**Kick-off: indoor toy quadcopter with propeller guards**

Children from eight up fly these toys in living rooms, and many flights end upside down behind a sofa. We want a ready-to-fly quadcopter that flies either way up: it lands on its back, takes off from there and flies on.

We are a toy maker with our own moulding shop. Our tools open straight, without side slides, and a thin part must be at least 0.6 mm thick at its middle to fill.

What it has to do:

- Volume: 60,000 a year. Factory cost at most 11 US dollars, without the transmitter.
- Size at most 200 x 200 mm and 65 mm high. Flying mass at most 70 g.
- Supply 3.7 V nominal, 12.4 W in hover, 0.11 hours of hover on a charge.
- At the end of a charge (3.55 V), full throttle still lifts 1.2 times the weight, either way up.
- Flying flat into a wall must not bring the propellers into contact with it.
- It survives a 1 m drop onto a hard floor, whichever way it lands.
- Rooms from 5 to 35 °C, damp in summer.
- The pilot can tell nose from tail, also in a dim room.
- Parents can replace propellers and guards at home with simple tools.

What it has to work with:

- Our present charging lead, which has a keyed two-pin BT2.0 connector.
- Our present 2.4 GHz transmitter, with 50 m of range.

Safety: EN 71 and EN 62115 apply. The battery may be reached only with a tool, and opening its compartment must leave no loose fastener. A switch on the craft must stop everything.

Please come back with a layout, a motor and battery choice, and an honest list of what falls short.

**Design reasoning**

**Lift in both directions**

I take 58 g as the flying mass. That is 0.058 x 9.81 = 0.57 N, or 0.142 N for each of four rotors in hover. The end-of-charge target asks for 0.17 N each, in both directions.

There are three ways to get lift both ways. Variable pitch needs a moving hub and a servo on every rotor, which the cost aim rules out. A second set of four motors facing down adds 4 x 5.1 = 20 g, so the craft reaches 78 g against a limit of 70. The third way is to reverse the four motors and give the blades a symmetric section, so that they pull alike in either direction. It costs some blade efficiency and a full bridge for each motor, but adds no mechanism. I take it.

The cost aim also decides the motor. Brushless motors last longer, but each needs a three-phase driver. A brushed coreless motor of 8.5 x 20 mm needs only its bridge, and one type serves all four corners because each runs both ways.

I drive the propeller directly. Its diameter follows from the motor's torque. At equal lift and with similar blades, torque grows with diameter. A 63 mm rotor hovers at about 15,200 rpm and 0.93 mN m, against 1.0 mN m that the motor can hold. With the whole craft scaled up to the 200 mm limit, the rotor would be about 72 mm and need 0.93 x 72/63 = 1.06 mN m, too much. A 55 mm rotor needs 63/55, or 15% more ideal power. So it is 63 mm.

The winding matters as much. Lift of 1.2 times the weight takes 16,650 rpm and about 1.56 A per motor. With 0.65 ohm in the winding and 0.14 in the bridge and leads, that needs 1.34 V of back-EMF, 1.23 V in the motor circuit and 0.56 V in the battery path: 3.13 V of the 3.55 V available. A 0.9 ohm winding would need 3.53 V and leave almost nothing for warm copper. I specify 0.65 ohm and will measure it on samples.

The blades are PA6, 0.65 mm thick over their outer half and running out to 0.2 mm edges. Each hub is pressed 3.4 mm down the 1 mm shaft. The bore of 0.95 +0.02/-0.04 leaves 0.03 to 0.09 mm of interference, which alone carries torque and lift through reversals. Two tools, one for each hand, are run in orange for the nose and black for the tail.

**Feet on both sides**

Upright, the craft stands on four legs. On its back it stands on the ends of its guards. Each guard is an arc of 39.5 mm radius about its rotor, over 146 degrees, rising at both ends to a 2.5 mm ball. The balls top out 27.4 mm above the seam between the body shells and the propeller hubs 18.5 mm above it, so the hubs clear the floor by 8.9 mm. The tips clear the arc by about 7 mm.

I considered moulding the guards with the lower shell. It saves fitting four pieces, but one broken guard then scraps the body, and the tool grows to the full 174 mm. Separate guards need one small tool for 240,000 pieces a year, and can be PA6, which bends where ABS would crack. Every bar is widest on one line and drafted away from it, so a stepped parting releases arc, struts and leg without slides.

Each guard's ring slides up round a motor tube and is keyed by the lead duct on the tube's side. One 1.4 x 10 screw passes through guard and lower shell into a post of the upper shell.

**Two shells that trap the motors**

The body is an X of two ABS shells with 1 mm walls, parted at a flat seam. The lower one carries the parts and the upper one, lacquered red, holds down the motors, lamps and door pins. Each motor drops into a tube onto four ledges, where crush ribs at 8.3 mm grip its 8.5 mm can. The upper shell's collar ends 0.2 mm above the can. Windows in the collar and notches at the tube's foot let air through.

The cell is an 8 x 20 x 33 mm lithium polymer pack of 380 mAh. It slides in from the tail, under two straps that the mould forms through slots in the belly. It has 0.8 mm above it to swell, and a foam pad presses it sideways against the bay wall. Its BT2.0 plug fits the charging lead and stows behind it.

The straps' slots are 4.4 mm wide. Left open, they would let a pointed object reach the pouch, and a pierced pouch can burn. So a 0.8 mm ABS cover is cemented over each, lapping about 1.7 mm over its edges. The two weigh 0.4 g. The floor has no vents, which would leave the same way in.

A hinged ABS door closes the bay. Its M1.6 screw has a waist and stays in the door's ear when undone. The thread runs in a brass insert, since the door will be opened for every charge.

**Nine amps, forty milliamps and the wires**

One 33 x 37 mm FR4 board lies over the cell on two pegs of unlike diameter, so it can't go on turned round. It carries controller, gyro, radio and four full bridges. Full throttle draws about 7.7 A at 3.7 V. The program must hold the sum under 9 A, which is the connector's rating, and stop all rotors when one is blocked.

A slide switch for that current would be large. Mine cuts only the controller's supply, about 40 mA, and resistors then hold every transistor off.

Two 0.6 mm motor leads run along each arm. Ribs with slots 1.1 mm wide pinch the pair and keep it clear of screws and rim. A moulded saddle takes the pull on the battery socket's leads. The aerial is a quarter wave, about 30 mm of wire, laid along the nose. Red lamps in front and blue ones behind shine down from the roots of the arms.

**Putting it together and taking it apart**

The covers are cemented under the lower shell first. The insert and pad go in next, then the motors, then the tested board with its switch, socket and lamps. The motor leads are soldered from above and all leads pressed into their grips. The cell and door follow, and the upper shell traps the hinge pins. Four short screws close the arms. Guards go on from below and propellers last, with each pod backed by a support.

At home, a guard comes off with one screw and a propeller is levered off. I estimate 45 to 75 N to press on a new one, which is a parent's job.

**What holds and what falls short**

- Size: met, 174.5 x 174.5 x 56 mm over the guards and legs.
- Mass: met at an estimated 58.6 g, 0.6 above the 58 that the sums here take. That adds 1% to the lift and torque needed and under 2% to the hover power. The pieces could come to 62.6 g, still inside 70; to be weighed.
- Supply of 3.7 V: met with one cell.
- Hover power: missed. I estimate 3.8 A, so 3.8 x 3.7 = 14 W against 12.4. The motor's torque lets the rotor grow by only 1.0/0.93, or 7%, too little to save 11%. Would you accept 14 W, and about 1.5 x 14/58 = 0.4 W more for each gram over 58, whether from the pieces or from the changes in this list?
- Hover time: missed. 0.38 Ah / 3.8 A = 0.10 h against 0.11. The target needs about 0.42 Ah, a pouch 3 mm longer, and only 0.5 mm is free between the pack and its stowed plug. So the tail must grow for a longer pouch, its length worked out from the craft as weighed plus all changes in this list, its own being about 0.3 g per mm.
- Lift at the end of a charge, and take-off from its back: to be tested. I calculate about 1.4 times the weight, 1.3 with warm windings, and then only 1.3 x 58/62.6 = 1.2 if the craft comes to 62.6 g. Above 1.3 x 58/1.2 = 62.8 g it falls short, and above 58 x 1.0/0.93 = 62.4 g even hover takes more torque than the motor can hold. At 62.6 g, 0.2 g must therefore be saved elsewhere, and so must whatever the changes in this list add beyond 62.4 g. Full throttle takes about 1.4 mN m at 3.7 V, above the motor's lasting 1.0, so it is for short bursts.
- Flat wall: to be tested. The guards reach 8.8 mm beyond the blades and so touch first, but how far they bend at speed is open. Between neighbouring guards there is a 54 mm opening, so a chair leg can still reach a blade. Closing it would add mass. But a child's fingers fit in too, so the guards must run level across it at blade height, with feet standing up from them for landings on the back. Arcs merely made longer would be too soft so far from their struts, so what holds their ends has to be worked out.
- 1 m drop, 0.57 J: to be tested.
- Temperature and damp: to be tested, chiefly the propellers' grip.
- Nose and tail: to be tested in a dim room. Propellers and lamps differ in colour from nose to tail, but upright the lamps shine down and may show only as a glow on the floor. If that is too faint, the arms need lamps that shine up as well.
- Home replacement: met for guards; propeller fitting to be tested with users. The push also runs through the shaft into the motor, which a support under the pod doesn't relieve. So the motor's maker must state what the shaft may take, and if that is under 75 N, the bore's fit must be worked out anew.
- Charging lead: met by the BT2.0 plug.
- Transmitter and 50 m range: to be tested.
- Battery access: met for taking it out, by screwdriver only and with a captive screw. Cemented covers close the belly's slots. Whether they keep out a pointed object and stay on in the drops is to be tested, and the warmth of pouch and board behind the closed belly to be measured.
- Stop switch: to be tested on the finished board. The circuit is meant to hold motors and lamps off without any program.
- EN 71 and EN 62115: missed as long as fingers reach the blades between the guards. The rest is to be tested, above all whether the blades hurt a finger that reaches them from above or below, past any guard.
- Tooling: met. All moulds open straight, and the blades, the thinnest pieces, are 0.65 mm at their middle.
- Volume: to be tested on a pilot run, as eight motor leads are soldered in each craft. Moulded plastics and bought motors suit 60,000 a year.
- Cost: not costed, so the 11 dollars aren't shown. Bought parts, board, mouldings and assembly must be priced before release. Brushed motors of one type, direct drive, a single guard tool and moulds without slides serve it.

**Still to be drawn**

The model that follows lacks these:

- Wider guards: no release without them.
- Longer tail and pouch: they hold up release too, as they alter both shells.

design.py (build123d, millimetres) builds the pieces and their assembly, and ends with product, the parts list, where each made piece names the folder of its shop programs. Its other words: bodies: what moves as one, the first standing still; joins: how the copies of a body hold; joints: a tree, each at 0 in the pose drawn; after: joints that move first; holds_by: the pair that keeps a setting, or hand, or load; flexible: thin and springy; stops: copies that meet at the end of a range; cables: drawn only; order: each copy with the way it comes from, and how far; show: about six seconds of the product at work; comes_out: pulls right out; yearly: how many are made in a year; spec: the ratings, loads, sizes and flows of such a product; turn: leaves its place by turning; drives: what moves each axis; balances: it walks, flies, swims or balances; tolerances: datums, sizes and fits that matter, by piece. Part 1 of 2:

FILE: design.py
"""Toy quadcopter that flies either way up: two moulded shells, four guards with legs, four direct-drive rotors."""
import functools
import math

from build123d import *


# The nose points to -y. Shells, guards and their heights are drawn from the seam between the shells.
SEAM = 28.7  # above the floor
AXIS = 47  # rotor axes from both middle planes
ARM = AXIS * math.sqrt(2)
WALL, RIB, DOOR_T = 1.0, 1.2, 1.2
DRAFT, CORE_DRAFT = 1, 0.6
CORNERS = [(1, -1), (1, 1), (-1, 1), (-1, -1)]  # front left, rear left, rear right, front right
HEADINGS = [math.degrees(math.atan2(y, x)) for x, y in CORNERS]
SENSES = (-1, 1, -1, 1)  # of their rotors in upright flight, 1 anticlockwise from above; all four reverse on its back

# Body. A waist is half the hollow curve between two arms: (along it, out from the middle).
END_WAIST = [(0, 26.5), (14, 28.9), (26.5, 35.7), (38, 45.9), (46, 54)]
SIDE_WAIST = [(0, 24), (11, 24.9), (22, 29.8), (32, 39.4), (46, 54)]
UPPER_FLANK = [(1.2, 0.1), (4.7, 2.8), (8.6, 7.2)]  # height, inset: the rim's top, then a bow
LOWER_FLANK = [(1.8, 0.1), (6.8, 2.9), (12.8, 5.6)]
DECK = [(10, 7.5), (37, 5.3), (63, 2.8)]  # radius, height
KEEL = [(10, 8.2), (37, 5.2), (63, 3.9)]  # radius, depth
DOME_TOP, DOME_ACROSS, DOME_ALONG = 11, 32, 41.5  # cap of an ellipsoid with these half axes
BELLY = 11.7
BELLY_SIDE = [(12.7, BELLY), (17.5, 7.9), (21.5, 5.9), (28, 3.8)]  # half width, depth

# Relief. On an arm: (from the centre, across it; + toward the nose or tail).
RELIEF, PANEL_RELIEF, RIDGE_RELIEF = 0.35, 0.3, 0.9
STRIPE = [(26.8, 0), (28.4, 1.2), (47.8, 1.2), (51.1, 4.8), (56.8, 4.4), (52.3, 0)]
END_LADDER = [(28, 2.3), (46.8, 2), (48.6, 4.6), (43, 5), (37, 5.9), (29.4, 8), (28.4, 6)]
SIDE_LADDER = [(28, -2.1), (46.8, -2), (48.6, -4.3), (43, -4.1), (36, -4.3), (31, -5.7), (28.6, -4.9)]
RUNGS, RUNG_W = (32.4, 37.9, 43.6), 0.8
SIDE_PANEL = [(8, 11.5), (15.6, 18.3), (20, 13.2), (22.2, 11.3), (21.3, 5.5)]
VENTS, VENT_W = [(21, -0.6, 3.2), (20.4, -3.2, 4.4)], 1  # place, and length
RIDGE = [(0, -12.6), (3.7, -9), (3.7, 15.6), (2.2, 17.2), (0, 17.2)]
OVAL = [(5.5, 0), (5.5, -6.5), (6.6, -9.3), (9.8, -6.6), (11.3, 1), (9.8, 8.6), (6.8, 11.2), (5.5, 7.5)]
GILLS = [(30.2, 7.4, 5.2), (32.4, 6.6, 4.8), (34.6, 6, 4.5), (36.8, 5.5, 4.2), (39, 5, 4)]  # place, reach to each side
GILL_W = 1.5
SCALES, SCALE_SPAN = (41.8, 44, 46.2), (2.6, 4.1)
BELLY_SLOTS, SLOT_W, SLOT_HALF, SLOT_BOW = (-10, 13.5), 4.4, 14, 5.5  # two bowed slots across the belly
COVER_T, COVER_LAP = 0.8, 1.7  # a cover is cemented over each slot and laps over its edges

# Pods, about the rotor's axis with +x outward: (radius, height).
POD = [(8.5, 0), (8.25, 4), (7.5, 8)]
CUP = [(8.5, 0), (8.3, 2.7), (7.8, 5.4)]
POD_TOP, CUP_DEPTH = POD[-1][1], CUP[-1][1]
COLLAR_R, COLLAR_TOP, CROWN_R, CROWN_TOP, NOSE_HOLE = 5.55, 12.1, 3.2, 12.4, 4.6  # a propeller's hub may sink into the crown
WINDOW_W, WINDOW_REACH = 3.3, 6.1
TUBE_R, TUBE_TOP, LEDGE_R, LEDGES = 5.4, -0.5, 3.2, (58, 150, 210, 302)
NOTCH_W, NOTCH_FROM, NOTCH_ANGLES = 3.3, 3.5, (0, 115, 245)
DUCT_D, DUCT_AT = 2.4, 4.4  # way up for the motor's leads
POST_AT, POST_D = 7.2, 3.2  # screw post in the pod's outer rib
RIB_W, RIB_REACH = 3, 8.6
PLAY, SEAM_PLAY = 0.1, 0.2  # within one shell, and between the two
LUGS = [(5, -25.7, 90), (-5, -25.7, 90), (23.1, 6, 0), (23.1, -6, 0), (-23.1, 6, 0), (-23.1, -6, 0)]  # hold the rims in line

# Bought parts
MOTOR_D, MOTOR_L, SHAFT_D, SHAFT_OUT, MOTOR_NOSE = 8.5, 20, 1, 5, 3  # coreless motor 8.5 x 20 with the usual shaft
MOTOR_FACE, MOTOR_TIGHT, CRUSH_D, CRUSH_TOP = 11, 0.2, 1, -2  # four crush ribs grip its foot, and the collar guides its top
MOTOR_FOOT = MOTOR_FACE - MOTOR_L
MOTOR_OHMS, MOTOR_LEAD = 0.65, 70  # its winding, and the length of its leads from the brush cap
SCREW_D, PILOT_D, CLEAR_D, HEAD_D, BOSS_D = 1.4, 1.05, 1.7, 2.7, 3.2  # tapping screw 1.4
SHORT_SCREW, LONG_SCREW = 5, 10
ARM_SCREW_AT, ARM_SCREW_SEAT, WELL_D = 42.3, -2.9, 3.2
PEG_AT, PEG_D = 50.4, 1.2
LAMP_AT, LAMP_D, LAMP_SEAT, LAMP_LEADS, LAMP_LEAD_L = 33.3, 3, -1.8, 2.5, 4  # T-1 lamp
CELL_W, CELL_POUCH, CELL_T, CELL_END = 20, 30, 8, 3  # pouch cell 802030, and the protection board at its end
CELL_L = CELL_POUCH + CELL_END
TAB_W, TAB_T, TAB_FOLD = 7, 0.2, 7  # the battery's pull tab
PLUG_W, PLUG_T, PLUG_L, PLUG_IN, SOCKET_L, PLUG_PITCH = 6.2, 3.2, 4.5, 3, 7.5, 3  # BT2.0 battery plug and socket
SWITCH_L, SWITCH_W, SWITCH_H, SWITCH_PITCH, SWITCH_HOLE = 8.5, 3.7, 3.5, 2.5, 0.9  # right-angle slide switch
LEVER_OUT, LEVER_L, LEVER_T, SWITCH_TRAVEL = 4, 2, 1.5, 2
CAPTIVE_D, CAPTIVE_PITCH, CAPTIVE_L, CAPTIVE_THREAD, CAPTIVE_WAIST = 1.6, 0.35, 6, 2.4, 1.1  # captive screw M1.6 x 6
INSERT_D, INSERT_L = 2.6, 3  # heat-set insert M1.6 x 3
SUPPLY_WIRE, MOTOR_WIRE, LAMP_WIRE, WIRE_BEND = 1.2, 0.6, 0.5, 3.1  # 22, 30 and 32 AWG; bend radius in diameters

# Battery bay. The cell lies against the right wall and has 0.8 of room to swell.
FLOOR, LIP_TOP = WALL - BELLY, DOOR_T - BELLY  # of the bay, and of the door's lip that prolongs it
BAY_HALF, STRAP_UNDER, STRAP_W, SILL = 10.8, -1.9, 2.8, 18.3
CELL_X, CELL_FRONT = -0.65, -19.4
CELL_BACK = CELL_FRONT + CELL_L
PAD_W, PAD_L, PAD_T, PAD_FOOT, PAD_RAMP, PAD_CORNER = 4.2, 8.4, 6, 1.6, 30, 0.5
PAD_AT = (12.35, -1.5)  # its rear outer corner; the cell squeezes it by 1.2
PLUG_AT = ((PLUG_L - SOCKET_L) / 2, 17.2, LIP_TOP + TAB_T + PLUG_T / 2)  # where plug and socket meet, stowed behind the cell
LOOP_X, LOOP_BACK, LOOP_TOP = 9.9, 4.3, -2.55  # the loops of their leads
SADDLE_Y, SADDLE_T, SADDLE_TOP = 19.55, 1.3, 1.3  # a bar behind the board grips the socket's leads

# Slotted ribs in each arm grip the leads, clear of the screw, the peg and the rim: along the arm, across it, height of the leads
GRIPS = [(27.6, 3.9, 0), (37.7, 3.8, -1), (46.8, 3.4, -1), (54.5, 1.7, -1)]
GRIP_T, GRIP_SLOT, GRIP_DEPTH = 1, 1.1, 1.3
AERIAL_GRIP = (BAY_HALF + RIB / 2, -22.6, -1.7)

# Board
BOARD_W, BOARD_L, BOARD_T, BOARD_CORNER, BOARD_UNDER = 33, 37, 0.8, 2, -0.8
BOARD_TOP = BOARD_UNDER + BOARD_T
BOARD_SCREWS = [(13, 1), (-13, -1.5)]
BOARD_PEGS, PEG_PLAY = [(13, -3, 1.1), (-12.6, 2.7, 1.6)], 0.3  # place and diameter: a board that is turned round doesn't go over the thick one
EAR_REACH, EAR_W, EAR_CORNER, SWITCH_X = 20.9, 10, 1, -18.8  # the switch stands on an ear, with its lever through the right flank
MOTOR_PADS, MOTOR_PITCH = (15, 12.4), 2.6  # solder holes in each corner of the board
LAMP_PADS, LAMP_PITCH = (15.2, 5.3), 1.9
SUPPLY_PADS, SUPPLY_PITCH, AERIAL_PAD = (0, 16.6), 3.2, (0, -16.8)

# Door
DOOR_PIVOT, DOOR_LEAN, DOOR_GAP, DOOR_SWING = (25.9, -1.2), 26.5, 0.2, 132
DOOR_PIN_D, DOOR_PIN_L = 2, 1.6
DOORWAY_HALF = BAY_HALF + 0.1
DOOR_HALF = DOORWAY_HALF - DOOR_GAP
LOCK_AT, LOCK_SEAT, LOCK_D, LOCK_H = (14.4, 22.6), -5, 4.2, 3.5  # the door's ear, which holds the captive screw
LOCK_LIFT = CAPTIVE_L - LOCK_H + 0.1  # undone so far, the screw lies within the ear
NAIL_W, NAIL_AT, NAIL_FOOT = 10, 24.8, -9.4  # a skirt for a fingernail

# Guard, about the rotor's axis with +x outward.
RING_R, RING_BOTTOM, FLANGE_R, FLANGE_T, FLANGE_LUG, WEB_REACH = 6.8, -9, 7.7, 0.9, 9.2, 10.4
RING_RIBS, RING_RIB_W = (130, 230), 2.6
GUARD_R, BALL_D = 39.5, 2.5
ARC = [(0, 12.6, 1.5, 1.3, 2.7), (24, 12.6, 1.5, 1.3, 2.7), (34, 13.3, 1.5, 1.3, 2.6), (45, 15.4, 1.5, 1.3, 2.4), (55, 18.7, 1.4, 1.3, 1.9),
       (65, 22.8, 1.3, 1, 1.2), (73, 26.1, 1.2, 0.7, 0.7)]  # angle, height of the widest line, width, above it, below it
STRUT = [(6.4, -6.3), (10, -6.2), (15.5, -4.5), (21.5, -1.4), (28.5, 3.5), (35, 9), (GUARD_R, 12.7)]  # radius, height of the widest line
STRUT_ANGLE, STRUT_SHIFT, STRUT_W, STRUT_ABOVE, STRUT_BELOW = 26, 1, 1.7, 0.7, 2.4
GUSSET_FROM, GUSSET_ANGLES = 33, (19.5, 33)
LEG = [(10.9, -5.9), (11.5, -9.6), (12.8, -14.1), (15.1, -18.6), (18.7, -22.8), (23.4, -25.8), (28.8, -27.2), (35, -27.3)]  # widest line
LEG_W, LEG_ABOVE, LEG_DEPTHS = 3.8, 0.6, (2.3, 1.2)
LEG_ARROW = [(17.6, 1.1), (21.8, 1.1), (23.6, 0), (21.8, -1.1), (17.6, -1.1), (19, 0)]
LEG_SLOT = (27.4, 4.6, 1.5)  # place, length, width

# Propeller: radius, chord, blade angle, thickness. The section is symmetric, so that it pulls both ways.
BLADE = [(1, 3.2, 32, 1.2), (3.5, 4.5, 32, 1.05), (7, 7.3, 28, 0.9), (11, 9.3, 23, 0.72), (16, 10, 19, 0.65), (21, 9.2, 16, 0.65), (26, 7.3, 14, 0.65), (31.5, 3.8, 12, 0.65)]
TIP_R, BLADE_EDGE = 2.8, 0.2
HUB_D, HUB_BELOW, HUB_ABOVE, HUB_BORE = 3.8, 2.7, 3.2, 0.95
BORE_LIMITS = [-0.04, 0.02]  # its grip on the shaft alone carries torque and lift
BLADE_HEIGHT = 15.3
HUB_DEPTH = MOTOR_FACE + SHAFT_OUT - BLADE_HEIGHT + HUB_BELOW  # the bore bottoms on the shaft, which leaves 1.1 over the motor's nose
BLADE_ANGLES = (12, 106, 36, 121)


# ---------------------------------------------------------------- shapes that the pieces share

def between(rows, x):
    """The row at x, on a smooth curve through rows that are sorted by their first number."""
    k = max(i for i in range(len(rows) - 1) if i == 0 or rows[i][0] <= x)
    step = rows[k + 1][0] - rows[k][0]
    t = (x - rows[k][0]) / step

    def rate(i, j):
        a, b = rows[max(i - 1, 0)], rows[min(i + 1, len(rows) - 1)]
        return (b[j] - a[j]) / (b[0] - a[0]) * step

    return [(1 + 2 * t) * (1 - t) ** 2 * rows[k][j] + t * (1 - t) ** 2 * rate(k, j) + t * t * (3 - 2 * t) * rows[k + 1][j] + t * t * (t - 1) * rate(k + 1, j)
            for j in range(len(rows[0]))]


def evenly(rows, count):
    return [between(rows, rows[0][0] + (rows[-1][0] - rows[0][0]) * k / count) for k in range(count + 1)]


def on_arm(corner, along, across=0):
    return (corner[0] * (along - across) / math.sqrt(2), corner[1] * (along + across) / math.sqrt(2))


def arm_places(along, z=0):
    """One place on each arm, with +x outward."""
    return [Location((*on_arm(corner, along), z), (0, 0, heading)) for corner, heading in zip(CORNERS, HEADINGS)]


def outline(points):
    """A flat face that looks up, whichever way round its corners are listed."""
    area = sum(a[0] * b[1] - b[0] * a[1] for a, b in zip(points, [*points[1:], points[0]]))
    return Face(Wire.make_polygon(points if area > 0 else points[::-1]))


def both_sides(points):
    """Half an outline and its mirror image in x."""
    return [*points, *[(-x, y) for x, y in reversed(points) if x]]


def prism(face, low, high):
    return Solid.extrude(face.moved(Pos(0, 0, low)), (0, 0, high - low))


def taper(place, d, low, high, angle=DRAFT):
    """A round pin or hole of diameter d at high, wider toward low by its draft."""
    length, foot = abs(high - low), Plane((0, 0, low), x_dir=(1, 0, 0), z_dir=(0, 0, high - low))
    if not angle:
        return Solid.make_cylinder(d / 2, length, foot).moved(place)
    return Solid.make_cone(d / 2 + length * math.tan(math.radians(angle)), d / 2, length, foot).moved(place)


def block(place, length, width, low, high, angle=DRAFT):
    """A rib or pocket, length by width at high, wider toward low by its draft."""
    more = 2 * abs(high - low) * math.tan(math.radians(angle))
    ends = [Wire.make_rect(length + g, width + g).moved(Pos(0, 0, z)) for g, z in ((more, low), (0, high))]
    return Solid.make_loft(ends, ruled=True).moved(place)


def turned(*edges):
    """A solid of revolution about z, from a profile of (radius, height) points: lists are lines, tuples arcs."""
    with BuildPart() as solid:
        with BuildSketch(Plane.XZ):
            with BuildLine():
                for points in edges:
                    ThreePointArc(*points) if isinstance(points, tuple) else Polyline(*points)
            make_face()
        revolve(axis=Axis.Z)
    return solid.part


def waist_cutter(waist, flank, side, grow):
    """All that lies outside the body between two arms, toward +y."""
    slopes = [0, *[(b[1] - a[1]) / (b[0] - a[0]) for a, b in zip(flank, flank[1:])]]
    profile = [(-3, -0.2 - grow)] + [(z + grow * (0.4 if k == 0 else 0), inset - grow * (math.hypot(1, slopes[k]) if k else 1)) for k, (z, inset) in enumerate(flank)]
    curve = [(-x, y) for x, y in reversed(waist[1:])] + waist
    sections = []
    for x, y in evenly(curve, 12):
        slant = math.hypot(1, (between(curve, x + 0.1)[1] - between(curve, x - 0.1)[1]) / 0.2)
        foot, rim, middle, top = [Vector(x, y - inset * slant, side * z) for z, inset in profile]
        outside = Wire.make_polygon([top, (x, 80, top.Z), (x, 80, foot.Z), foot, rim], close=False)
        sections.append(Wire([*outside.edges(), Edge.make_bezier(rim, 2 * middle - (rim + top) / 2, top)]))
    return Solid.make_loft(sections)


@functools.cache
def cross(side, grow=0.0):
    """The X of the upper (1) or lower (-1) shell, grown outward by so much. Shrunk ones reach past the seam."""
    past = -side * (grow < 0)
    crown = tuple((r, side * (z + grow)) for r, z in (DECK if side > 0 else KEEL))
    flank = UPPER_FLANK if side > 0 else LOWER_FLANK
    disc = turned(crown, [crown[-1], (crown[-1][0], past), (0, past), (0, crown[0][1]), crown[0]]).rotate(Axis.Z, 90)
    ends, sides = (waist_cutter(waist, flank, side, grow) for waist in (END_WAIST, SIDE_WAIST))
    with BuildPart() as body:
        add(disc)
        if side < 0:
            chine, *blend = [(x + grow * (0.35 if k == 0 else 0.5), -z - grow * (1 if k == 0 else 0.9)) for k, (x, z) in enumerate(BELLY_SIDE)]
            with BuildSketch(Plane.XZ):
                with BuildLine():
                    Polyline((0, chine[1]), chine, blend[0])
                    ThreePointArc(*blend)
                    Polyline(blend[-1], (blend[-1][0], -1), (0, -1))
                    mirror(about=Plane.YZ)
                make_face()
            extrude(amount=40, both=True)
        for cutter, angle in ((ends, 0), (ends, 180), (sides, 90), (sides, 270)):
            add(cutter.rotate(Axis.Z, angle), mode=Mode.SUBTRACT)
    return body.part


@functools.cache
def dome(grow=0.0):
    """The cap in the middle of the deck."""
    with BuildPart() as cap:
        with BuildSketch(Plane.XY.offset(DOME_TOP - DOME_ACROSS)):
            Ellipse(DOME_ACROSS + grow, DOME_ALONG + grow)
            split(bisect_by=Plane.YZ)
        revolve(axis=Axis((0, 0, DOME_TOP - DOME_ACROSS), (0, 1, 0)))
        split(bisect_by=Plane.XY.offset(6.3 + grow))
    return cap.part


def pod(grow=0.0):
    """The upper half of a pod with its collar."""
    past = -1.0 * (grow < 0)
    wall = [(r + grow, z) for r, z in POD]
    top, collar, lid = POD_TOP + grow, COLLAR_R + grow * 1.25, COLLAR_TOP + grow * 0.9
    edge, turn = max(0.5 + grow, 0.1), max(1.1 + grow, 0.1)
    shoulder = (wall[2][0] + (POD_TOP - top + edge) * 0.22, top - edge)
    return turned([(0, lid), (0, past), (wall[0][0] - past * 0.03, past)], ((wall[0][0] - past * 0.03, past), wall[1], shoulder),
                  (shoulder, (shoulder[0] - 0.36 * edge, top - 0.24 * edge), (shoulder[0] - edge, top)),
                  [(shoulder[0] - edge, top), (collar + 0.05, top), (collar - 0.02, lid - turn)],
                  ((collar - 0.02, lid - turn), (collar - 0.02 - 0.3 * turn, lid - 0.29 * turn), (collar - 0.02 - turn, lid)),
                  [(collar - 0.02 - turn, lid), (0, lid)])


def cup(grow=0.0):
    """The lower half of a pod, with the bulge round the screw post."""
    past = 1.0 * (grow < 0)
    wall = [(r + grow, -z) for r, z in CUP]
    bottom, edge = -CUP_DEPTH - grow, max(0.5 + grow, 0.05)
    start, end = (wall[0][0] + past * 0.03, past), (wall[2][0] + (CUP_DEPTH + bottom + edge) * 0.2, bottom + edge)
    with BuildPart() as body:
        add(turned([(0, bottom), (0, past), start], (start, wall[1], end), [end, (end[0] - edge, bottom), (0, bottom)]).rotate(Axis.Z, 90))
        add(taper(Pos(POST_AT, 0), POST_D + 2 * (PLAY + 0.9 + grow * 0.9), past, bottom))
    return body.part


def tube(grow, low, high):
    """The outside of a motor tube with its duct, which keys the guard. grow: the play or wall round it."""
    with BuildPart() as body:
        add(taper(Pos(), 2 * (TUBE_R + grow) - 0.12, high, low, CORE_DRAFT).rotate(Axis.Z, 90))
        add(taper(Pos(-DUCT_AT, 0), DUCT_D + 2 * (0.9 + grow), high, low, CORE_DRAFT))
    return body.part


def relief(side, height, faces):
    """Raised panels within these outlines."""
    columns = Compound([prism(face, *sorted((side * 1.4, side * (BELLY + 1)))) for face in faces])
    return (cross(side, height) & columns).solids()


def four_ways(solids):
    """These solids of one quarter, and their mirror images in the other three."""
    half = [*solids, *[solid.mirror(Plane.YZ) for solid in solids]]
    return [*half, *[solid.mirror(Plane.XZ) for solid in half]]


def clipped(ribs, side):
    """Ribs and bosses, ending in the middle of the shell's wall."""
    return (cross(side, -WALL / 2) & ribs).solids()


# ---------------------------------------------------------------- upper shell

def ladder_faces(corner):
    """Two rows of four panels along an arm."""
    rungs = [outline([on_arm(corner, s + d + 0.25 * abs(v), v) for d, v in ((-RUNG_W / 2, -9), (-RUNG_W / 2, 0), (-RUNG_W / 2, 9), (RUNG_W / 2, 9), (RUNG_W / 2, 0), (RUNG_W / 2, -9))])
             for s in (rung - 0.9 for rung in RUNGS)]
    return [face for rows in (END_LADDER, SIDE_LADDER) for face in outline([on_arm(corner, *p) for p in rows]).cut(*rungs).faces()]


def collar_windows():
    """Four cooling windows between the fingers that hold a motor."""
    length = WINDOW_REACH - CROWN_R - 0.45
    return [block(Rot(0, 0, angle) * Pos(WINDOW_REACH - length / 2, 0), length, WINDOW_W, CROWN_TOP + 0.5, POD_TOP - WALL - 0.2, 3) for angle in range(0, 360, 90)]


def switch_notch():
    """The way out for the switch's lever."""
    return block(Pos(SWITCH_X - 4.5, 0), 5, LEVER_L + SWITCH_TRAVEL + 1, -1, BOARD_TOP + (SWITCH_W + LEVER_T + 1) / 2, 3)


@functools.cache
def make_upper_shell():
    corner = CORNERS[1]
    stripe = outline([on_arm(corner, *p) for p in (*STRIPE, *[(s, -v) for s, v in reversed(STRIPE) if v])])
    side_panels = [outline([(hand * x, y) for x, y in SIDE_PANEL] + [(hand * x, -y) for x, y in reversed(SIDE_PANEL)]) for hand in (1, -1)]
    with BuildPart() as crest:
        ridge = outline(both_sides(RIDGE)).outer_wire()
        add(Solid.make_loft([ridge.offset_2d(g, Kind.INTERSECTION).moved(Pos(0, 0, z)) for g, z in ((1.6, 6), (-0.1, DOME_TOP + 1.2))], ruled=True) & dome(RIDGE_RELIEF))
        for hand in (1, -1):
            add(prism(Face(Wire([Edge.make_spline([(hand * x, y, 0) for x, y in OVAL[::hand]], periodic=True)])), 0, DOME_TOP + 1) & dome(RELIEF))
        add(dome())
    with BuildPart() as tower:
        add(pod().rotate(Axis.Z, 45))
        add(taper(Pos(), 2 * CROWN_R, COLLAR_TOP - 0.5, CROWN_TOP))
        add(block(Pos(RIB_REACH - 1.2, 0), 2.4, RIB_W, 0, POD_TOP - 0.7, 3))
        add(taper(Pos(RIB_REACH - 0.35, 0), 1.3, 0, POD_TOP - 1.2, 3))  # bead on the rib
        add(taper(Pos(), NOSE_HOLE, MOTOR_FACE - 1, CROWN_TOP + 1), mode=Mode.SUBTRACT)
    with BuildPart() as post:
        add(taper(Pos(POST_AT, 0), POST_D - 0.3, POD_TOP, WALL - CUP_DEPTH, CORE_DRAFT))
        add([pod(-WALL / 2).rotate(Axis.Z, 45) + taper(Pos(POST_AT, 0), POST_D + 0.1, 1, -CUP_DEPTH, 0)], mode=Mode.INTERSECT)
    with BuildPart() as ribs:
        for hand in (1, -1):
            add(block(Pos(hand * (DOORWAY_HALF + 0.6), DOOR_PIVOT[0] - 0.1), RIB, 1, 6, DOOR_PIVOT[1] + DOOR_PIN_D / 2 + SEAM_PLAY))  # keeps a door pin down
        add([block(place, 2.4, 1, 6.5, LAMP_SEAT + 1 + SEAM_PLAY, CORE_DRAFT) for place in arm_places(LAMP_AT)])  # keeps a lamp in its seat
        add(block(Pos(0, SADDLE_Y), 2 * SUPPLY_PITCH, 1, 9, SADDLE_TOP + SEAM_PLAY, CORE_DRAFT))  # keeps the socket's leads in their saddle
        for x, y, turn in LUGS:
            add(block(Location((x, y), turn), 4.2, 1, 7, 0, CORE_DRAFT))
    with BuildPart() as shell:
        add(cross(1))
        add(relief(1, PANEL_RELIEF, side_panels) + four_ways(relief(1, RELIEF, [stripe, *ladder_faces(corner)])))
        add(crest.part)
        with Locations(*arm_places(ARM)):
            add(tower.part)
        add([cross(1, -WALL), dome(-WALL), *[pod(-WALL).rotate(Axis.Z, 45).moved(place) for place in arm_places(ARM)]], mode=Mode.SUBTRACT)
        add(clipped(ribs.part, 1))
        with Locations(*arm_places(ARM)):
            add(post.part)
        add([block(Location((x, y), turn) * Pos(-math.copysign(1.1, x if turn == 0 else y), 0), 2, 1, 0, -1, 0) for x, y, turn in LUGS])
        add([taper(place, BOSS_D, 4.4, ARM_SCREW_SEAT + WALL) for place in arm_places(ARM_SCREW_AT)])
        add([taper(place, PEG_D, 3.6, -2.2) for place in arm_places(PEG_AT)])
        with Locations(*arm_places(ARM)):
            add(collar_windows(), mode=Mode.SUBTRACT)
        add(switch_notch(), mode=Mode.SUBTRACT)
        add([taper(place, PILOT_D, ARM_SCREW_SEAT, 3.8, CORE_DRAFT) for place in arm_places(ARM_SCREW_AT)]
            + [taper(place, PILOT_D, -CUP_DEPTH, RING_BOTTOM + LONG_SCREW + 1, CORE_DRAFT) for place in arm_places(ARM + POST_AT)], mode=Mode.SUBTRACT)
        with BuildSketch(Plane.XY.offset(2)):
            for along, across, length in VENTS:
                with Locations(*[Location(on_arm(corner, along, across), heading) for corner, heading in zip(CORNERS, HEADINGS)]):
                    SlotOverall(length, VENT_W)
        extrude(amount=8, mode=Mode.SUBTRACT)
    return shell.part


# ---------------------------------------------------------------- lower shell

def bowed(y, width, half):
    """A band across the belly whose middle lies at y and whose ends sweep toward the nose."""
    drop = SLOT_BOW * (half / SLOT_HALF) ** 2
    fore, aft = ([Vector(-half, v - drop), Vector(0, v), Vector(half, v - drop)] for v in (y - width / 2, y + width / 2))
    return Wire([Edge.make_three_point_arc(*fore), Edge.make_line(fore[2], aft[2]), Edge.make_three_point_arc(*aft[::-1]), Edge.make_line(aft[0], fore[0])])


def belly_slots():
    """The two slots through which the mould forms the straps over the cell."""
    rise = BELLY + 1 + STRAP_UNDER
    lean = rise * math.tan(math.radians(4))
    return [Solid.make_loft([bowed(y, SLOT_W, SLOT_HALF).moved(Pos(0, 0, -BELLY - 1)), bowed(y, SLOT_W - 2 * lean, SLOT_HALF - lean).moved(Pos(0, 0, STRAP_UNDER))], ruled=True)
            for y in BELLY_SLOTS]


def tube_notches():
    """Three vents round the foot of a motor tube."""
    return [block(Rot(0, 0, angle) * Pos(NOTCH_FROM + 1.4, 0), 2.8, NOTCH_W, -BELLY - 0.5, MOTOR_FOOT + 0.3, 3) for angle in NOTCH_ANGLES]


def screw_wells():
    return [taper(place, WELL_D, -7, ARM_SCREW_SEAT) for place in arm_places(ARM_SCREW_AT)]


def from_side(points, left, right):
    """An outline of (y, z) points, drawn out along x."""
    return Solid.extrude(Plane.YZ.offset(left) * outline(points), (right - left, 0, 0))


def doorway():
    """The opening under the tail through which the cell goes in, and the recess for the door's ear with the insert's seat."""
    mouth = [Wire.make_polygon([(x, y, z) for x, y in ((-half, front), (half, front), (half, 35), (-half, 35))])
             for half, front, z in ((DOORWAY_HALF + 0.12, SILL - 0.05, -BELLY - 1), (DOORWAY_HALF, SILL + 0.5, STRAP_UNDER))]
    reach = LOCK_D / 2 + 2 * DOOR_GAP
    left, right, front = DOORWAY_HALF - 1, LOCK_AT[0] + reach, LOCK_AT[1] - reach
    room = block(Pos((left + right) / 2, front + 7), right - left, 14, -BELLY - 1, -2)
    roof = from_side([(front - 1, -BELLY - 2), (35, -BELLY - 2), (35, LOCK_SEAT + 3.2), (DOOR_PIVOT[0] - 0.6, LOCK_SEAT), (front - 1, LOCK_SEAT)], left - 1, right + 1)
    return [Solid.make_loft(mouth, ruled=True), *(room & roof).solids(), taper(Pos(LOCK_AT), INSERT_D, LOCK_SEAT - 1, LOCK_SEAT + INSERT_L + 0.2, 0)]


def grip_slot(place, width=GRIP_SLOT):
    """A slot along x with a flared mouth, for leads that lie at this place."""
    low, high = -SUPPLY_WIRE / 2, GRIP_DEPTH - SUPPLY_WIRE / 2
    return from_side(both_sides([(width / 2, low), (width / 2 + 0.02, high - 0.1), (width / 2 + 0.4, high + 0.5)]), -1, 1).moved(place)


def grip_places(along, across, z):
    return [Location((*on_arm(corner, along, across), z), (0, 0, heading)) for corner, heading in zip(CORNERS, HEADINGS)]


@functools.cache
def make_lower_shell():
    corner, edge = CORNERS[1], GILL_W / 2
    gills = [outline([on_arm(corner, s + d + 0.15 * abs(v), v) for d, v in ((-edge, -side), (-edge, 0), (-edge, end), (edge, end), (edge, 0), (edge, -side))]) for s, end, side in GILLS]
    scales = [outline([on_arm(corner, s + d + 0.15 * v, hand * v) for d, v in ((-edge, SCALE_SPAN[0]), (edge, SCALE_SPAN[0]), (edge, SCALE_SPAN[1]), (-edge, SCALE_SPAN[1]))])
              for s in SCALES for hand in (1, -1)]
    with BuildPart() as holder:
        add(cup())
        add(tube(0, -BELLY, -CUP_DEPTH + 0.3))
    with BuildPart() as seat:  # the motor's bore, the room under it and the duct
        floor, mouth = ((MOTOR_D + PLAY) / 2 + (z - MOTOR_FOOT) * math.tan(math.radians(CORE_DRAFT)) for z in (FLOOR, TUBE_TOP - 0.5))
        add(turned([(0, TUBE_TOP + 1), (0, FLOOR), (floor, FLOOR), (mouth, TUBE_TOP - 0.5), (mouth + 0.15, TUBE_TOP), (mouth + 0.15, TUBE_TOP + 1),
                    (0, TUBE_TOP + 1)]).rotate(Axis.Z, 90))
        add([block(Rot(0, 0, angle) * Pos(LEDGE_R + 1, 0), 2, RIB, FLOOR, MOTOR_FOOT) for angle in LEDGES], mode=Mode.SUBTRACT)
        crush = turned([(0, CRUSH_TOP), (0, MOTOR_FOOT), (CRUSH_D / 2, MOTOR_FOOT), (CRUSH_D / 2 - 0.06, CRUSH_TOP - 1.5), (0.1, CRUSH_TOP), (0, CRUSH_TOP)])
        add([crush.moved(Rot(0, 0, angle) * Pos((MOTOR_D - MOTOR_TIGHT + CRUSH_D) / 2, 0)) for angle in LEDGES], mode=Mode.SUBTRACT)
        add(taper(Pos(-DUCT_AT, 0), DUCT_D, TUBE_TOP + 1, FLOOR, CORE_DRAFT))
        add(block(Pos(-DUCT_AT - 0.3, 0), 3, DUCT_D + 0.3, TUBE_TOP + 1, WALL - CUP_DEPTH, CORE_DRAFT))
        add(tube_notches())
        add(taper(Pos(POST_AT, 0), CLEAR_D, -CUP_DEPTH - 1, 0, 0))
    with BuildPart() as ribs:
        for along, d, top in ((ARM_SCREW_AT, WELL_D + 2.2, ARM_SCREW_SEAT + WALL), (LAMP_AT, LAMP_D + 2.2, LAMP_SEAT), (PEG_AT, PEG_D + 2.6, -0.6)):
            add([taper(place, d, -8, top) for place in arm_places(along)])
        for hand in (1, -1):
            add(block(Pos(hand * (BAY_HALF + RIB / 2), 0), RIB, 60, -BELLY, BOARD_UNDER, CORE_DRAFT))  # walls of the bay
            add(block(Pos(hand * (DOORWAY_HALF + 0.75), DOOR_PIVOT[0] + 0.5), RIB + 0.2, 5.2, -9, 0))  # lug for a door pin
        add(block(Pos(0, CELL_FRONT - PLAY - 0.6), 2 * BAY_HALF + 1, 1, -BELLY, STRAP_UNDER, CORE_DRAFT))  # the cell's whole end bears on this wall
        add(block(Pos(0, CELL_FRONT - 4), 1, 6.5, -BELLY, STRAP_UNDER - 1))  # and this rib backs it
        add(block(Pos(PAD_AT[0], PAD_AT[1] - PAD_L / 2), 2 * RIB + 0.1, PAD_L + 2.2, -BELLY, BOARD_UNDER, CORE_DRAFT))  # round the pad's pocket
        add([taper(Pos(x, y), BOSS_D, -BELLY, BOARD_UNDER) for x, y in BOARD_SCREWS])
        add(taper(Pos(BOARD_PEGS[1][:2]), BOARD_PEGS[1][2] + 0.6, -BELLY, BOARD_UNDER, CORE_DRAFT))
        add([prism(Face(bowed(y, STRAP_W, BAY_HALF + 0.5)), STRAP_UNDER, STRAP_UNDER + WALL) for y in BELLY_SLOTS])
        add(block(Pos(LOCK_AT[0] + 0.2, LOCK_AT[1] + 2.3), LOCK_D + 2.6, LOCK_D + 7.6, -BELLY, LOCK_SEAT + 1.4))  # round the recess for the door's ear
        add(taper(Pos(LOCK_AT), 2 * INSERT_D, LOCK_SEAT, LOCK_SEAT + INSERT_L + 0.2 + RIB))
        for along, across, z in GRIPS:
            add([block(place, GRIP_T, 3.6, -8 - z, 0.9, CORE_DRAFT) for place in grip_places(along, across + 0.2, z)])
        add([block(place, GRIP_T, 4.2, -8, 0.9, CORE_DRAFT) for place in grip_places(GRIPS[0][0], 0.5, GRIPS[0][2])])  # for a lamp's leads
    with BuildPart() as shell:
        add(cross(-1))
        add(four_ways(relief(-1, RELIEF, gills + scales)))
        with Locations(*arm_places(ARM)):
            add(holder.part)
        add([cross(-1, -WALL), *[cup(-WALL).moved(place) for place in arm_places(ARM)]], mode=Mode.SUBTRACT)
        add([taper(place, 2 * TUBE_R + 0.1, -CUP_DEPTH + 0.5, TUBE_TOP, CORE_DRAFT) for place in arm_places(ARM)])
        with Locations(*arm_places(ARM)):
            add(seat.part, mode=Mode.SUBTRACT)
        add(clipped(ribs.part, -1))
        add(block(Pos(0, SADDLE_Y), 2 * BAY_HALF + RIB, SADDLE_T, STRAP_UNDER, SADDLE_TOP))  # saddle
        for x, y, d in BOARD_PEGS:
            add(turned([(0, BOARD_TOP + 0.6), (0, BOARD_UNDER), (d / 2, BOARD_UNDER), (d / 2, BOARD_TOP), (d / 2 - 0.25, BOARD_TOP + 0.6), (0, BOARD_TOP + 0.6)]).moved(Pos(x, y)))
        add([*belly_slots(), *doorway(), block(Pos(0, DOOR_PIVOT[0] + 1), 2 * DOORWAY_HALF, 10, 1, STRAP_UNDER - 1, 0)], mode=Mode.SUBTRACT)
        add([*[taper(Pos(x, y), PILOT_D - 0.1, 0, FLOOR + 0.5, 0.5) for x, y in BOARD_SCREWS],
             block(Pos(PAD_AT[0] - 1, PAD_AT[1] - PAD_L / 2), 2, PAD_L + 2 * PLAY, 0, FLOOR, 0.5)], mode=Mode.SUBTRACT)  # pilots, 1.06 to 1.11 where the screws bite, and the pad's pocket
        add([*[grip_slot(place) for grip in GRIPS for place in grip_places(*grip)], *[grip_slot(place, 2 * LAMP_WIRE) for place in grip_places(GRIPS[0][0], 0, GRIPS[0][2])],
             *[grip_slot(Location((hand * SUPPLY_PITCH / 2, SADDLE_Y, BOARD_TOP + SUPPLY_WIRE / 2), (0, 0, 90))) for hand in (1, -1)],
             grip_slot(Pos(AERIAL_GRIP), 2 * LAMP_WIRE)], mode=Mode.SUBTRACT)
        with BuildSketch(Plane.YZ):  # notches for the door's pins
            with Locations((DOOR_PIVOT[0], DOOR_PIVOT[1] + 1.5)):
                SlotCenterToCenter(3, DOOR_PIN_D + 2 * PLAY, rotation=90)
        extrude(amount=DOOR_HALF + DOOR_PIN_L + 0.5, both=True, mode=Mode.SUBTRACT)
        holes = ((ARM_SCREW_AT, CLEAR_D), (LAMP_AT, LAMP_D - 0.04), (PEG_AT, PEG_D + 2 * SEAM_PLAY))
        add(screw_wells() + [taper(place, d, -8, 0, 0) for along, d in holes for place in arm_places(along)], mode=Mode.SUBTRACT)
    return shell.part


@functools.cache
def make_battery_door():
    """It leans with the tail and ends in a lip that closes the floor. A captive screw in its ear holds it shut."""
    (y, z), lean = DOOR_PIVOT, math.radians(DOOR_LEAN)
    inner, outer = ((lambda height, way=way: (y + (height - z) * math.tan(lean) + way * DOOR_T / 2 / math.cos(lean), height)) for way in (-1, 1))
    with BuildPart() as door:
        add(from_side([inner(z - 0.3), inner(LIP_TOP), (SILL + DOOR_GAP + 0.05, LIP_TOP), (SILL + DOOR_GAP, -BELLY), outer(-BELLY), outer(z - 0.3), (y, z)], -DOOR_HALF, DOOR_HALF))
        with Locations((0, y, z)):
            Cylinder(DOOR_PIN_D / 2, 2 * (DOOR_HALF + DOOR_PIN_L), rotation=(0, 90, 0))
        add(block(Pos(0, NAIL_AT), NAIL_W, DOOR_T, z - 1.9, NAIL_FOOT))
        add(block(Pos((LOCK_AT[0] + DOOR_HALF - 1) / 2, LOCK_AT[1] + 0.7), LOCK_AT[0] - DOOR_HALF + 1, 2, LOCK_SEAT, LOCK_SEAT - LOCK_H))
        add(taper(Pos(LOCK_AT), LOCK_D - 0.12, LOCK_SEAT, LOCK_SEAT - LOCK_H))
        with Locations((*LOCK_AT, LOCK_SEAT)):  # the screw's thread is turned through the narrow part once, and then can't fall out
            CounterBoreHole(CAPTIVE_D / 2 - 0.1, CAPTIVE_D / 2 + 0.2, LOCK_LIFT, LOCK_H)
    return door.part


@functools.cache
def make_belly_cover():
    """It closes a slot under the cell, drawn from the slot's middle. Its sides turn up along the belly's slopes."""
    (chine, low), (side, high) = BELLY_SIDE[:2]
    tray = both_sides([(chine + 0.35 * COVER_T, -low - COVER_T), (side + 0.5 * COVER_T, -high - 0.9 * COVER_T), (side, -high), (chine, -low)])
    with BuildPart() as cover:
        add(from_side(tray, -20, 20).rotate(Axis.Z, 90))
        add(prism(Face(bowed(0, SLOT_W + 2 * COVER_LAP, SLOT_HALF + COVER_LAP)), -BELLY - 1, 0), mode=Mode.INTERSECT)
    return cover.part


# ---------------------------------------------------------------- guard

def bar(plane, width, above, below):
    """A full, rounded section that is widest on the plane's x axis and drafted away from it."""
    half = width / 2
    return Wire([Edge.make_bezier(*[plane.from_local_coords((way * x * half, z * high)) for x, z in ((1, 0), (0.92, 1.1), (0, 1.2), (-0.92, 1.1), (-1, 0))])
                 for way, high in ((1, above), (-1, -below))])


def polar(radius, angle, z=0):
    return Vector(radius * math.cos(math.radians(angle)), radius * math.sin(math.radians(angle)), z)


def radial_plane(radius, angle, z):
    return Plane(polar(radius, angle, z), x_dir=polar(1, angle), z_dir=polar(1, angle - 90))


def leg_line():
    return Edge.make_spline([(x, 0, z) for x, z in LEG])


def leg_plane(t):
    """Square to the leg at the share t of its length, with +y toward its outer face."""
    return Plane(leg_line() @ t, x_dir=(0, 1, 0), z_dir=leg_line() % t)


@functools.cache
def make_guard():
    arc_rows = [(-angle, *rest) for angle, *rest in reversed(ARC[1:])] + ARC
    depth = lambda t: LEG_DEPTHS[0] + (LEG_DEPTHS[1] - LEG_DEPTHS[0]) * t
    with BuildPart() as strut:
        add(Solid.make_loft([bar(Plane((r, -STRUT_SHIFT, z), x_dir=(0, 1, 0), z_dir=(1, 0, 0)), STRUT_W, STRUT_ABOVE, STRUT_BELOW) for r, z in evenly(STRUT, 12)]).rotate(Axis.Z, STRUT_ANGLE))
        slope = [between(STRUT, r) for r in (GUSSET_FROM - 1, (GUSSET_FROM + GUARD_R) / 2, GUARD_R)]
        upper, lower = (tuple((r, z + d) for r, z in slope) for d in (0.4, -0.8))
        plan = outline([tuple(Vector(GUSSET_FROM, -STRUT_SHIFT).rotate(Axis.Z, STRUT_ANGLE)), *[tuple(polar(GUARD_R + 1, a)) for a in GUSSET_ANGLES]])
        add(turned(upper, [upper[-1], lower[-1]], lower, [lower[0], upper[0]]) & prism(plan, 0, 20))
    with BuildPart() as leg:
        add(Solid.make_loft([bar(leg_plane(k / 12), LEG_W, LEG_ABOVE, depth(k / 12)) for k in range(13)]))
        with BuildSketch(Plane.XY.offset(-SEAM - 1)):  # round toe
            with Locations((LEG[-1][0] - LEG_W / 2 - 0.3, 0)):
                Rectangle(5, 5, align=(Align.MIN, Align.CENTER))
                Circle(LEG_W / 2 + 0.1, mode=Mode.SUBTRACT)
        extrude(amount=5, mode=Mode.SUBTRACT)
        shares = [0.14 + 0.78 * k / 10 for k in range(11)]
        add(Solid.make_loft([Wire.make_circle(1.3, Plane(leg_plane(t).from_local_coords((0, LEG_ABOVE + (1.4 if t in (shares[0], shares[-1]) else 0.8))), x_dir=leg_plane(t).y_dir, z_dir=leg_plane(t).z_dir))
                             for t in shares]), mode=Mode.SUBTRACT)
        with BuildSketch(Plane.XY.offset(-SEAM - 1)):
            add(outline(LEG_ARROW))
            with Locations((LEG_SLOT[0], 0)):
                SlotOverall(*LEG_SLOT[1:])
        extrude(amount=12, mode=Mode.SUBTRACT)
    with BuildPart() as guard:
        add(tube(RING_R - TUBE_R, RING_BOTTOM, -CUP_DEPTH))
        add(taper(Pos(), 2 * FLANGE_R, -CUP_DEPTH, -CUP_DEPTH - FLANGE_T, 0).rotate(Axis.Z, 90))
        add(prism(outline([(-5, 3.4), (-FLANGE_LUG, 1.2), (-FLANGE_LUG, -1.2), (-5, -3.4)]), -CUP_DEPTH - FLANGE_T, -CUP_DEPTH))
        add([block(Rot(0, 0, angle) * Pos(RING_R, 0), 1.4, RING_RIB_W, -CUP_DEPTH - FLANGE_T / 2, RING_BOTTOM) for angle in RING_RIBS])
        add(prism(outline([(4, 4.4), (WEB_REACH - 2, 3.2), (WEB_REACH, 3.6), (WEB_REACH, -3.6), (WEB_REACH - 2, -3.2), (4, -4.4)]), RING_BOTTOM, -CUP_DEPTH))
        add(strut.part)
        add(strut.part.mirror(Plane.XZ))
        add(leg.part)
        add(Solid.make_loft([bar(radial_plane(GUARD_R, angle, z), *size) for angle, z, *size in evenly(arc_rows, 28)]))
        with Locations(*[Location(polar(GUARD_R, hand * ARC[-1][0], ARC[-1][1])) for hand in (1, -1)]):
            Sphere(BALL_D / 2)
        add(tube(PLAY, RING_BOTTOM - 1, -CUP_DEPTH + 1), mode=Mode.SUBTRACT)
        add(taper(Pos(), 2 * TUBE_R, 0.2 - CUP_DEPTH, -CUP_DEPTH - 0.4, 45).rotate(Axis.Z, 90), mode=Mode.SUBTRACT)  # lead-in
        add(taper(Pos(POST_AT, 0), CLEAR_D, RING_BOTTOM - 1, 0, 0), mode=Mode.SUBTRACT)
        add(taper(Pos(POST_AT, 0), WELL_D, RING_BOTTOM - 6, RING_BOTTOM), mode=Mode.SUBTRACT)
    return guard.part


# ---------------------------------------------------------------- propellers

def blade_plane(radius, angle, hand):
    """Square to the blade, x along its chord. hand: 1 turns anticlockwise from above."""
    return Plane((radius, 0, 0), x_dir=(0, math.cos(math.radians(angle)), hand * math.sin(math.radians(angle))), z_dir=(1, 0, 0))


def lens(plane, chord, thick):
    """A blade's section: two shallow bows that run out in thin edges, alike at front and back."""
    at = lambda x, y: plane.from_local_coords((x * chord / 2, y / 2))
    crown = BLADE_EDGE + (thick - BLADE_EDGE) * 8 / 7
    bow = [(1, BLADE_EDGE), (0.75, crown), (0, crown), (-0.75, crown), (-1, BLADE_EDGE)]
    return Wire([edge for way in (1, -1) for edge in (Edge.make_bezier(*[at(way * x, way * y) for x, y in bow]), Edge.make_line(at(-way, way * BLADE_EDGE), at(-way, -way * BLADE_EDGE)))])


@functools.cache
def make_anticlockwise_propeller():
    with BuildPart() as propeller:
        add(Solid.make_loft([lens(blade_plane(r, angle, 1), chord, thick) for r, chord, angle, thick in evenly(BLADE, 14)]))
        with BuildSketch():  # round tip
            with Locations((BLADE[-1][0] - TIP_R - 0.1, 0)):
                Rectangle(2 * TIP_R, 4 * TIP_R, align=(Align.MIN, Align.CENTER))
                Circle(TIP_R, mode=Mode.SUBTRACT)
        extrude(amount=HUB_BELOW, both=True, mode=Mode.SUBTRACT)
        add(propeller.part.rotate(Axis.Z, 180))
        add(turned([(0, HUB_ABOVE), (0, -HUB_BELOW), (HUB_D / 2, -HUB_BELOW), (HUB_D / 2, HUB_ABOVE - HUB_D / 2)],
                   ((HUB_D / 2, HUB_ABOVE - HUB_D / 2), (HUB_D / 2 * 0.71, HUB_ABOVE - HUB_D / 2 * 0.29), (0, HUB_ABOVE))).rotate(Axis.Z, 90))
        with Locations(Plane((0, 0, -HUB_BELOW), z_dir=(0, 0, -1))):
            CounterSinkHole(HUB_BORE / 2, HUB_BORE / 2 + 0.3, HUB_DEPTH, 90)
    return propeller.part


@functools.cache
def make_clockwise_propeller():
    with BuildPart() as propeller:
        add(make_anticlockwise_propeller())
        mirror(about=Plane.XZ, mode=Mode.REPLACE)
    return propeller.part


# ---------------------------------------------------------------- board, pad and bought parts

def make_control_board():
    with BuildPart() as board:
        with BuildSketch() as plan:
            RectangleRounded(BOARD_W, BOARD_L, BOARD_CORNER)
            Rectangle(EAR_REACH, EAR_W, align=(Align.MAX, Align.CENTER))
            fillet([corner for corner in plan.vertices() if abs(corner.Y) < EAR_W], EAR_CORNER)
            with Locations(*BOARD_SCREWS):
                Circle(CLEAR_D / 2, mode=Mode.SUBTRACT)
            for x, y, d in BOARD_PEGS:
                with Locations((x, y)):
                    Circle((d + PEG_PLAY) / 2, mode=Mode.SUBTRACT)
            with Locations((SWITCH_X, 0)), GridLocations(0, SWITCH_PITCH, 1, 3):
                Circle(SWITCH_HOLE / 2, mode=Mode.SUBTRACT)
        extrude(amount=BOARD_T)
    return board.part


def pad_outline():
    """From its rear outer corner. The cell comes from +y and meets the ramp."""
    return [(0, 0), (-PAD_FOOT, 0), (-PAD_W, (PAD_FOOT - PAD_W) / math.tan(math.radians(PAD_RAMP))), (-PAD_W, -PAD_L), (0, -PAD_L)]


def make_battery_pad():
    with BuildPart() as pad:
        with BuildSketch() as plan:
            Polygon(*pad_outline(), align=None)
            fillet(plan.vertices(), PAD_CORNER)
        extrude(amount=PAD_T)
    return pad.part


def make_motor_can():
    with BuildPart() as can:
        Cylinder(MOTOR_D / 2, MOTOR_L, align=(Align.CENTER, Align.CENTER, Align.MAX))
        fillet(can.edges().group_by(Axis.Z)[-1], 0.4)
        Cylinder(MOTOR_NOSE / 2, 0.5, align=(Align.CENTER, Align.CENTER, Align.MIN))
        with Locations((0, 0, -MOTOR_L)):
            Cylinder(MOTOR_D / 2 - 0.5, 0.8, mode=Mode.SUBTRACT)  # the brush cap lies inside the rim
        with Locations((0, 0, 0.5)):
            Hole(SHAFT_D / 2 + 0.03, MOTOR_L - 1.5)
    return can.part

def make_motor_shaft():
    with BuildPart() as shaft:
        with Locations((0, 0, SHAFT_OUT)):
            Cylinder(SHAFT_D / 2, SHAFT_OUT + MOTOR_L - 3, align=(Align.CENTER, Align.CENTER, Align.MAX))
        chamfer(shaft.edges().group_by(Axis.Z)[-1], 0.1)
    return shaft.part


def make_lamp():
    with BuildPart() as lamp:
        add(turned([(0, 5.2), (0, 0), (1.9, 0), (1.9, 1), (LAMP_D / 2, 1), (LAMP_D / 2, 3.7)], ((LAMP_D / 2, 3.7), (1.06, 4.76), (0, 5.2))))
        with Locations((LAMP_LEADS / 2, 0), (-LAMP_LEADS / 2, 0)):
            Box(0.5, 0.5, LAMP_LEAD_L, align=(Align.CENTER, Align.CENTER, Align.MAX))
    return lamp.part


def make_screw(length):
    with BuildPart() as screw:
        add(turned([(0, 1.15), (0, -length), (0.15, -length), (SCREW_D / 2, 1.1 - length), (SCREW_D / 2, 0), (HEAD_D / 2, 0), (HEAD_D / 2, 0.65), (0.95, 1.15), (0, 1.15)]))
        with Locations((0, 0, 1.15)):
            Box(1.5, 0.35, 1.2, mode=Mode.SUBTRACT)  # cross recess
            Box(0.35, 1.5, 1.2, mode=Mode.SUBTRACT)
    return screw.part


def make_door_screw():
    with BuildPart() as screw:
        add(turned([(0, 1), (0, -CAPTIVE_L), (0.6, -CAPTIVE_L), (CAPTIVE_D / 2, 0.2 - CAPTIVE_L), (CAPTIVE_D / 2, CAPTIVE_THREAD - CAPTIVE_L), (CAPTIVE_WAIST / 2, CAPTIVE_THREAD - CAPTIVE_L),
                    (CAPTIVE_WAIST / 2, 0), (CAPTIVE_D, 0), (CAPTIVE_D, 0.4), (0.9, 1), (0, 1)]))
        with Locations((0, 0, 1)):
            Box(1.6, 0.4, 1.3, mode=Mode.SUBTRACT)  # cross recess
            Box(0.4, 1.6, 1.3, mode=Mode.SUBTRACT)
    return screw.part


def make_door_insert():
    with BuildPart() as insert:
        Cylinder(INSERT_D / 2, INSERT_L, align=(Align.CENTER, Align.CENTER, Align.MAX))
        Hole(CAPTIVE_D / 2)
    return insert.part


def make_switch_body():
    """It stands on z = 0, with its lever toward -y."""
    with BuildPart() as body:
        with Locations(Location((0, 0, SWITCH_W / 2), (90, 0, 0))):
            Box(SWITCH_L - 0.4, SWITCH_W - 0.4, SWITCH_H)
            with Locations((0, 0, 0.4)):
                Box(SWITCH_L, SWITCH_W, SWITCH_H - 0.8)  # steel frame
            with Locations((0, 0, SWITCH_H / 2)):
                Box(LEVER_L + SWITCH_TRAVEL + 0.2, LEVER_T + 0.2, 2, mode=Mode.SUBTRACT)
        with Locations((0, 0, -1.2)), GridLocations(SWITCH_PITCH, 0, 3, 1):
            Box(0.6, 0.4, 4)  # pins
    return body.part


def make_switch_lever():
    with BuildPart() as lever:
        with Locations((-SWITCH_TRAVEL / 2, 0.95 - SWITCH_H / 2, SWITCH_W / 2)):
            Box(LEVER_L, LEVER_OUT + 0.95, LEVER_T, align=(Align.CENTER, Align.MAX, Align.CENTER))
    return lever.part


def make_battery_cell():
    """From the middle of its lower front edge, like its protection board."""
    with BuildPart() as cell:
        Box(CELL_W, CELL_POUCH, CELL_T, align=(Align.CENTER, Align.MIN, Align.MIN))
        fillet(cell.edges().filter_by(Axis.Y), 1.6)
        fillet(cell.faces().sort_by(Axis.Y)[0].edges(), 0.8)
    return cell.part


def make_battery_protection():
    with BuildPart() as end:
        with Locations((0, CELL_POUCH, CELL_T / 2)):
            Box(CELL_W - 1, CELL_END, CELL_T - 2 * (LIP_TOP + TAB_T - FLOOR), align=(Align.CENTER, Align.MIN, Align.CENTER))
        fillet(end.edges().filter_by(Axis.Y), 1.3)
        fillet(end.faces().sort_by(Axis.Y)[-1].edges(), 0.6)
    return end.part


def make_battery_tab():
    """The free end of the tape round the pack, folded up behind the door."""
    lean = math.radians(DOOR_LEAN)
    fold = DOOR_PIVOT[0] + (LIP_TOP - DOOR_PIVOT[1]) * math.tan(lean) - DOOR_T / 2 / math.cos(lean) - DOOR_GAP
    tip = (fold + TAB_FOLD * math.sin(lean), LIP_TOP + TAB_FOLD * math.cos(lean))
    with BuildPart() as tab:
        add(from_side([(CELL_FRONT + CELL_POUCH, LIP_TOP), (fold, LIP_TOP), tip, (tip[0] - TAB_T * math.cos(lean), tip[1] + TAB_T * math.sin(lean)),
                       (fold - 0.6 * TAB_T, LIP_TOP + TAB_T), (CELL_FRONT + CELL_POUCH, LIP_TOP + TAB_T)], -TAB_W / 2, TAB_W / 2))
    return tab.part


def make_battery_lead(pole):
    """One of the battery's leads as it is stowed, about 30 long. pole: 1 is plus."""
    x, y, z = PLUG_AT[0] - PLUG_L, PLUG_AT[1] + pole * PLUG_PITCH / 2, PLUG_AT[2]
    end = 3 + pole * PLUG_PITCH / 2
    with BuildPart() as lead:
        with BuildLine():
            FilletPolyline((x, y, z), (-LOOP_X, y, z), (-LOOP_X, y + LOOP_BACK, LOOP_TOP), (end, y + LOOP_BACK, LOOP_TOP), (end, CELL_BACK - 1, FLOOR + 5.5), radius=WIRE_BEND * SUPPLY_WIRE)
        with BuildSketch(Plane.YZ.offset(x)):
            with Locations((y, z)):
                Circle(SUPPLY_WIRE / 2)
        sweep()
        split(bisect_by=Plane.XZ.offset(-CELL_BACK), keep=Keep.BOTTOM)
    return lead.part


def plug_nose(less):
    """Two cut corners key the plug."""
    w, t = PLUG_W / 2 - 0.5 - less, PLUG_T / 2 - 0.5 - less
    return from_side([(-w, -t), (w - 0.7, -t), (w, 0.7 - t), (w, t - 0.7), (w - 0.7, t), (-w, t)], 0, PLUG_IN)


def make_battery_plug():
    """Along x, from the face on which it meets the socket."""
    with BuildPart() as plug:
        Box(PLUG_L, PLUG_W, PLUG_T, align=(Align.MAX, Align.CENTER, Align.CENTER))
        fillet(plug.edges().filter_by(Axis.X), 0.6)
        add(plug_nose(0))
    return plug.part


def make_battery_socket():
    with BuildPart() as socket:
        Box(SOCKET_L, PLUG_W, PLUG_T, align=(Align.MIN, Align.CENTER, Align.CENTER))
        fillet(socket.edges().filter_by(Axis.X), 0.6)
        add(plug_nose(0.02), mode=Mode.SUBTRACT)
    return socket.part


# ---------------------------------------------------------------- wiring

def wire(d, colour, corners):
    """A lead that runs straight between corners, measured from the seam, and takes each in a bend."""
    corners = [Vector(corner) + (0, 0, SEAM) for corner in corners]
    ways = [(b - a).normalized() for a, b in zip(corners, corners[1:])]
    points = [(corners[0], ways[0])]
    for corner, before, after in zip(corners[1:], ways, ways[1:]):
        reach = WIRE_BEND * d * math.tan(math.radians(before.get_angle(after)) / 2)
        points += [(corner - before * reach, before), (corner + after * reach, after)]
    points.append((corners[-1], ways[-1]))
    return {"d": d, "finish": f"{colour} plastic", "through": [["frame", list(point), list(way)] for point, way in points]}


def arm_wires(corner):
    """A motor's two leads, side by side through the grips and down the duct, and a lamp's two. The red lead goes to the outer, square pad."""
    at = lambda along, across, z: (*on_arm(corner, along, across), z)
    leads = []
    for hand, motor_colour, lamp_colour in zip((1, -1), ("red", "blue"), ("yellow", "green")):
        hole = (corner[0] * MOTOR_PADS[0], corner[1] * (MOTOR_PADS[1] + hand * MOTOR_PITCH / 2))
        side, duct, under = hand * MOTOR_WIRE / 2, ARM - DUCT_AT - 0.55, FLOOR + 0.4
        grips = [at(along + step, across + side, z) for along, across, z in GRIPS for step in (-1, 1)]
        leads.append(wire(MOTOR_WIRE, motor_colour, [(*hole, BOARD_TOP), (*hole, 2.9 - hand * 0.5), at(23.5, 2 + 2 * side, 1.9), *grips, at(ARM - 7.8, side, GRIPS[-1][2]),
                                                    at(duct, side, GRIPS[-1][2]), at(duct, side, under), at(duct + 3.8, side, under), at(duct + 3.8, side, under + 1.95)]))
        hole = (corner[0] * LAMP_PADS[0], corner[1] * (LAMP_PADS[1] + hand * LAMP_PITCH / 2))
        grip = [at(GRIPS[0][0] + step, hand * LAMP_WIRE / 2, GRIPS[0][2]) for step in (-1, 1)]
        leads.append(wire(LAMP_WIRE, lamp_colour, [(*hole, BOARD_TOP), (*hole, 1.8), at(19.5, hand * 0.5 - 6.2, 1.5), *grip, at(LAMP_AT - 1.8, hand * LAMP_LEADS / 2, 1), at(LAMP_AT, hand * LAMP_LEADS / 2, 1)]))
    return leads


def supply_wire(pole, colour):
    """From its hole flat along the board, through the saddle, and in a free loop behind the door down to the socket."""
    x, y, z = PLUG_AT[0] + SOCKET_L, PLUG_AT[1] + pole * PLUG_PITCH / 2, PLUG_AT[2]
    hole, high, back = SUPPLY_PADS[0] - pole * SUPPLY_PITCH / 2, BOARD_TOP + SUPPLY_WIRE / 2, SADDLE_Y + 4.4 + pole * 0.65
    return wire(SUPPLY_WIRE, colour, [(hole, SUPPLY_PADS[1], high), (hole, back, high), (LOOP_X, back + 0.3, high), (LOOP_X, y, z), (x, y, z)])
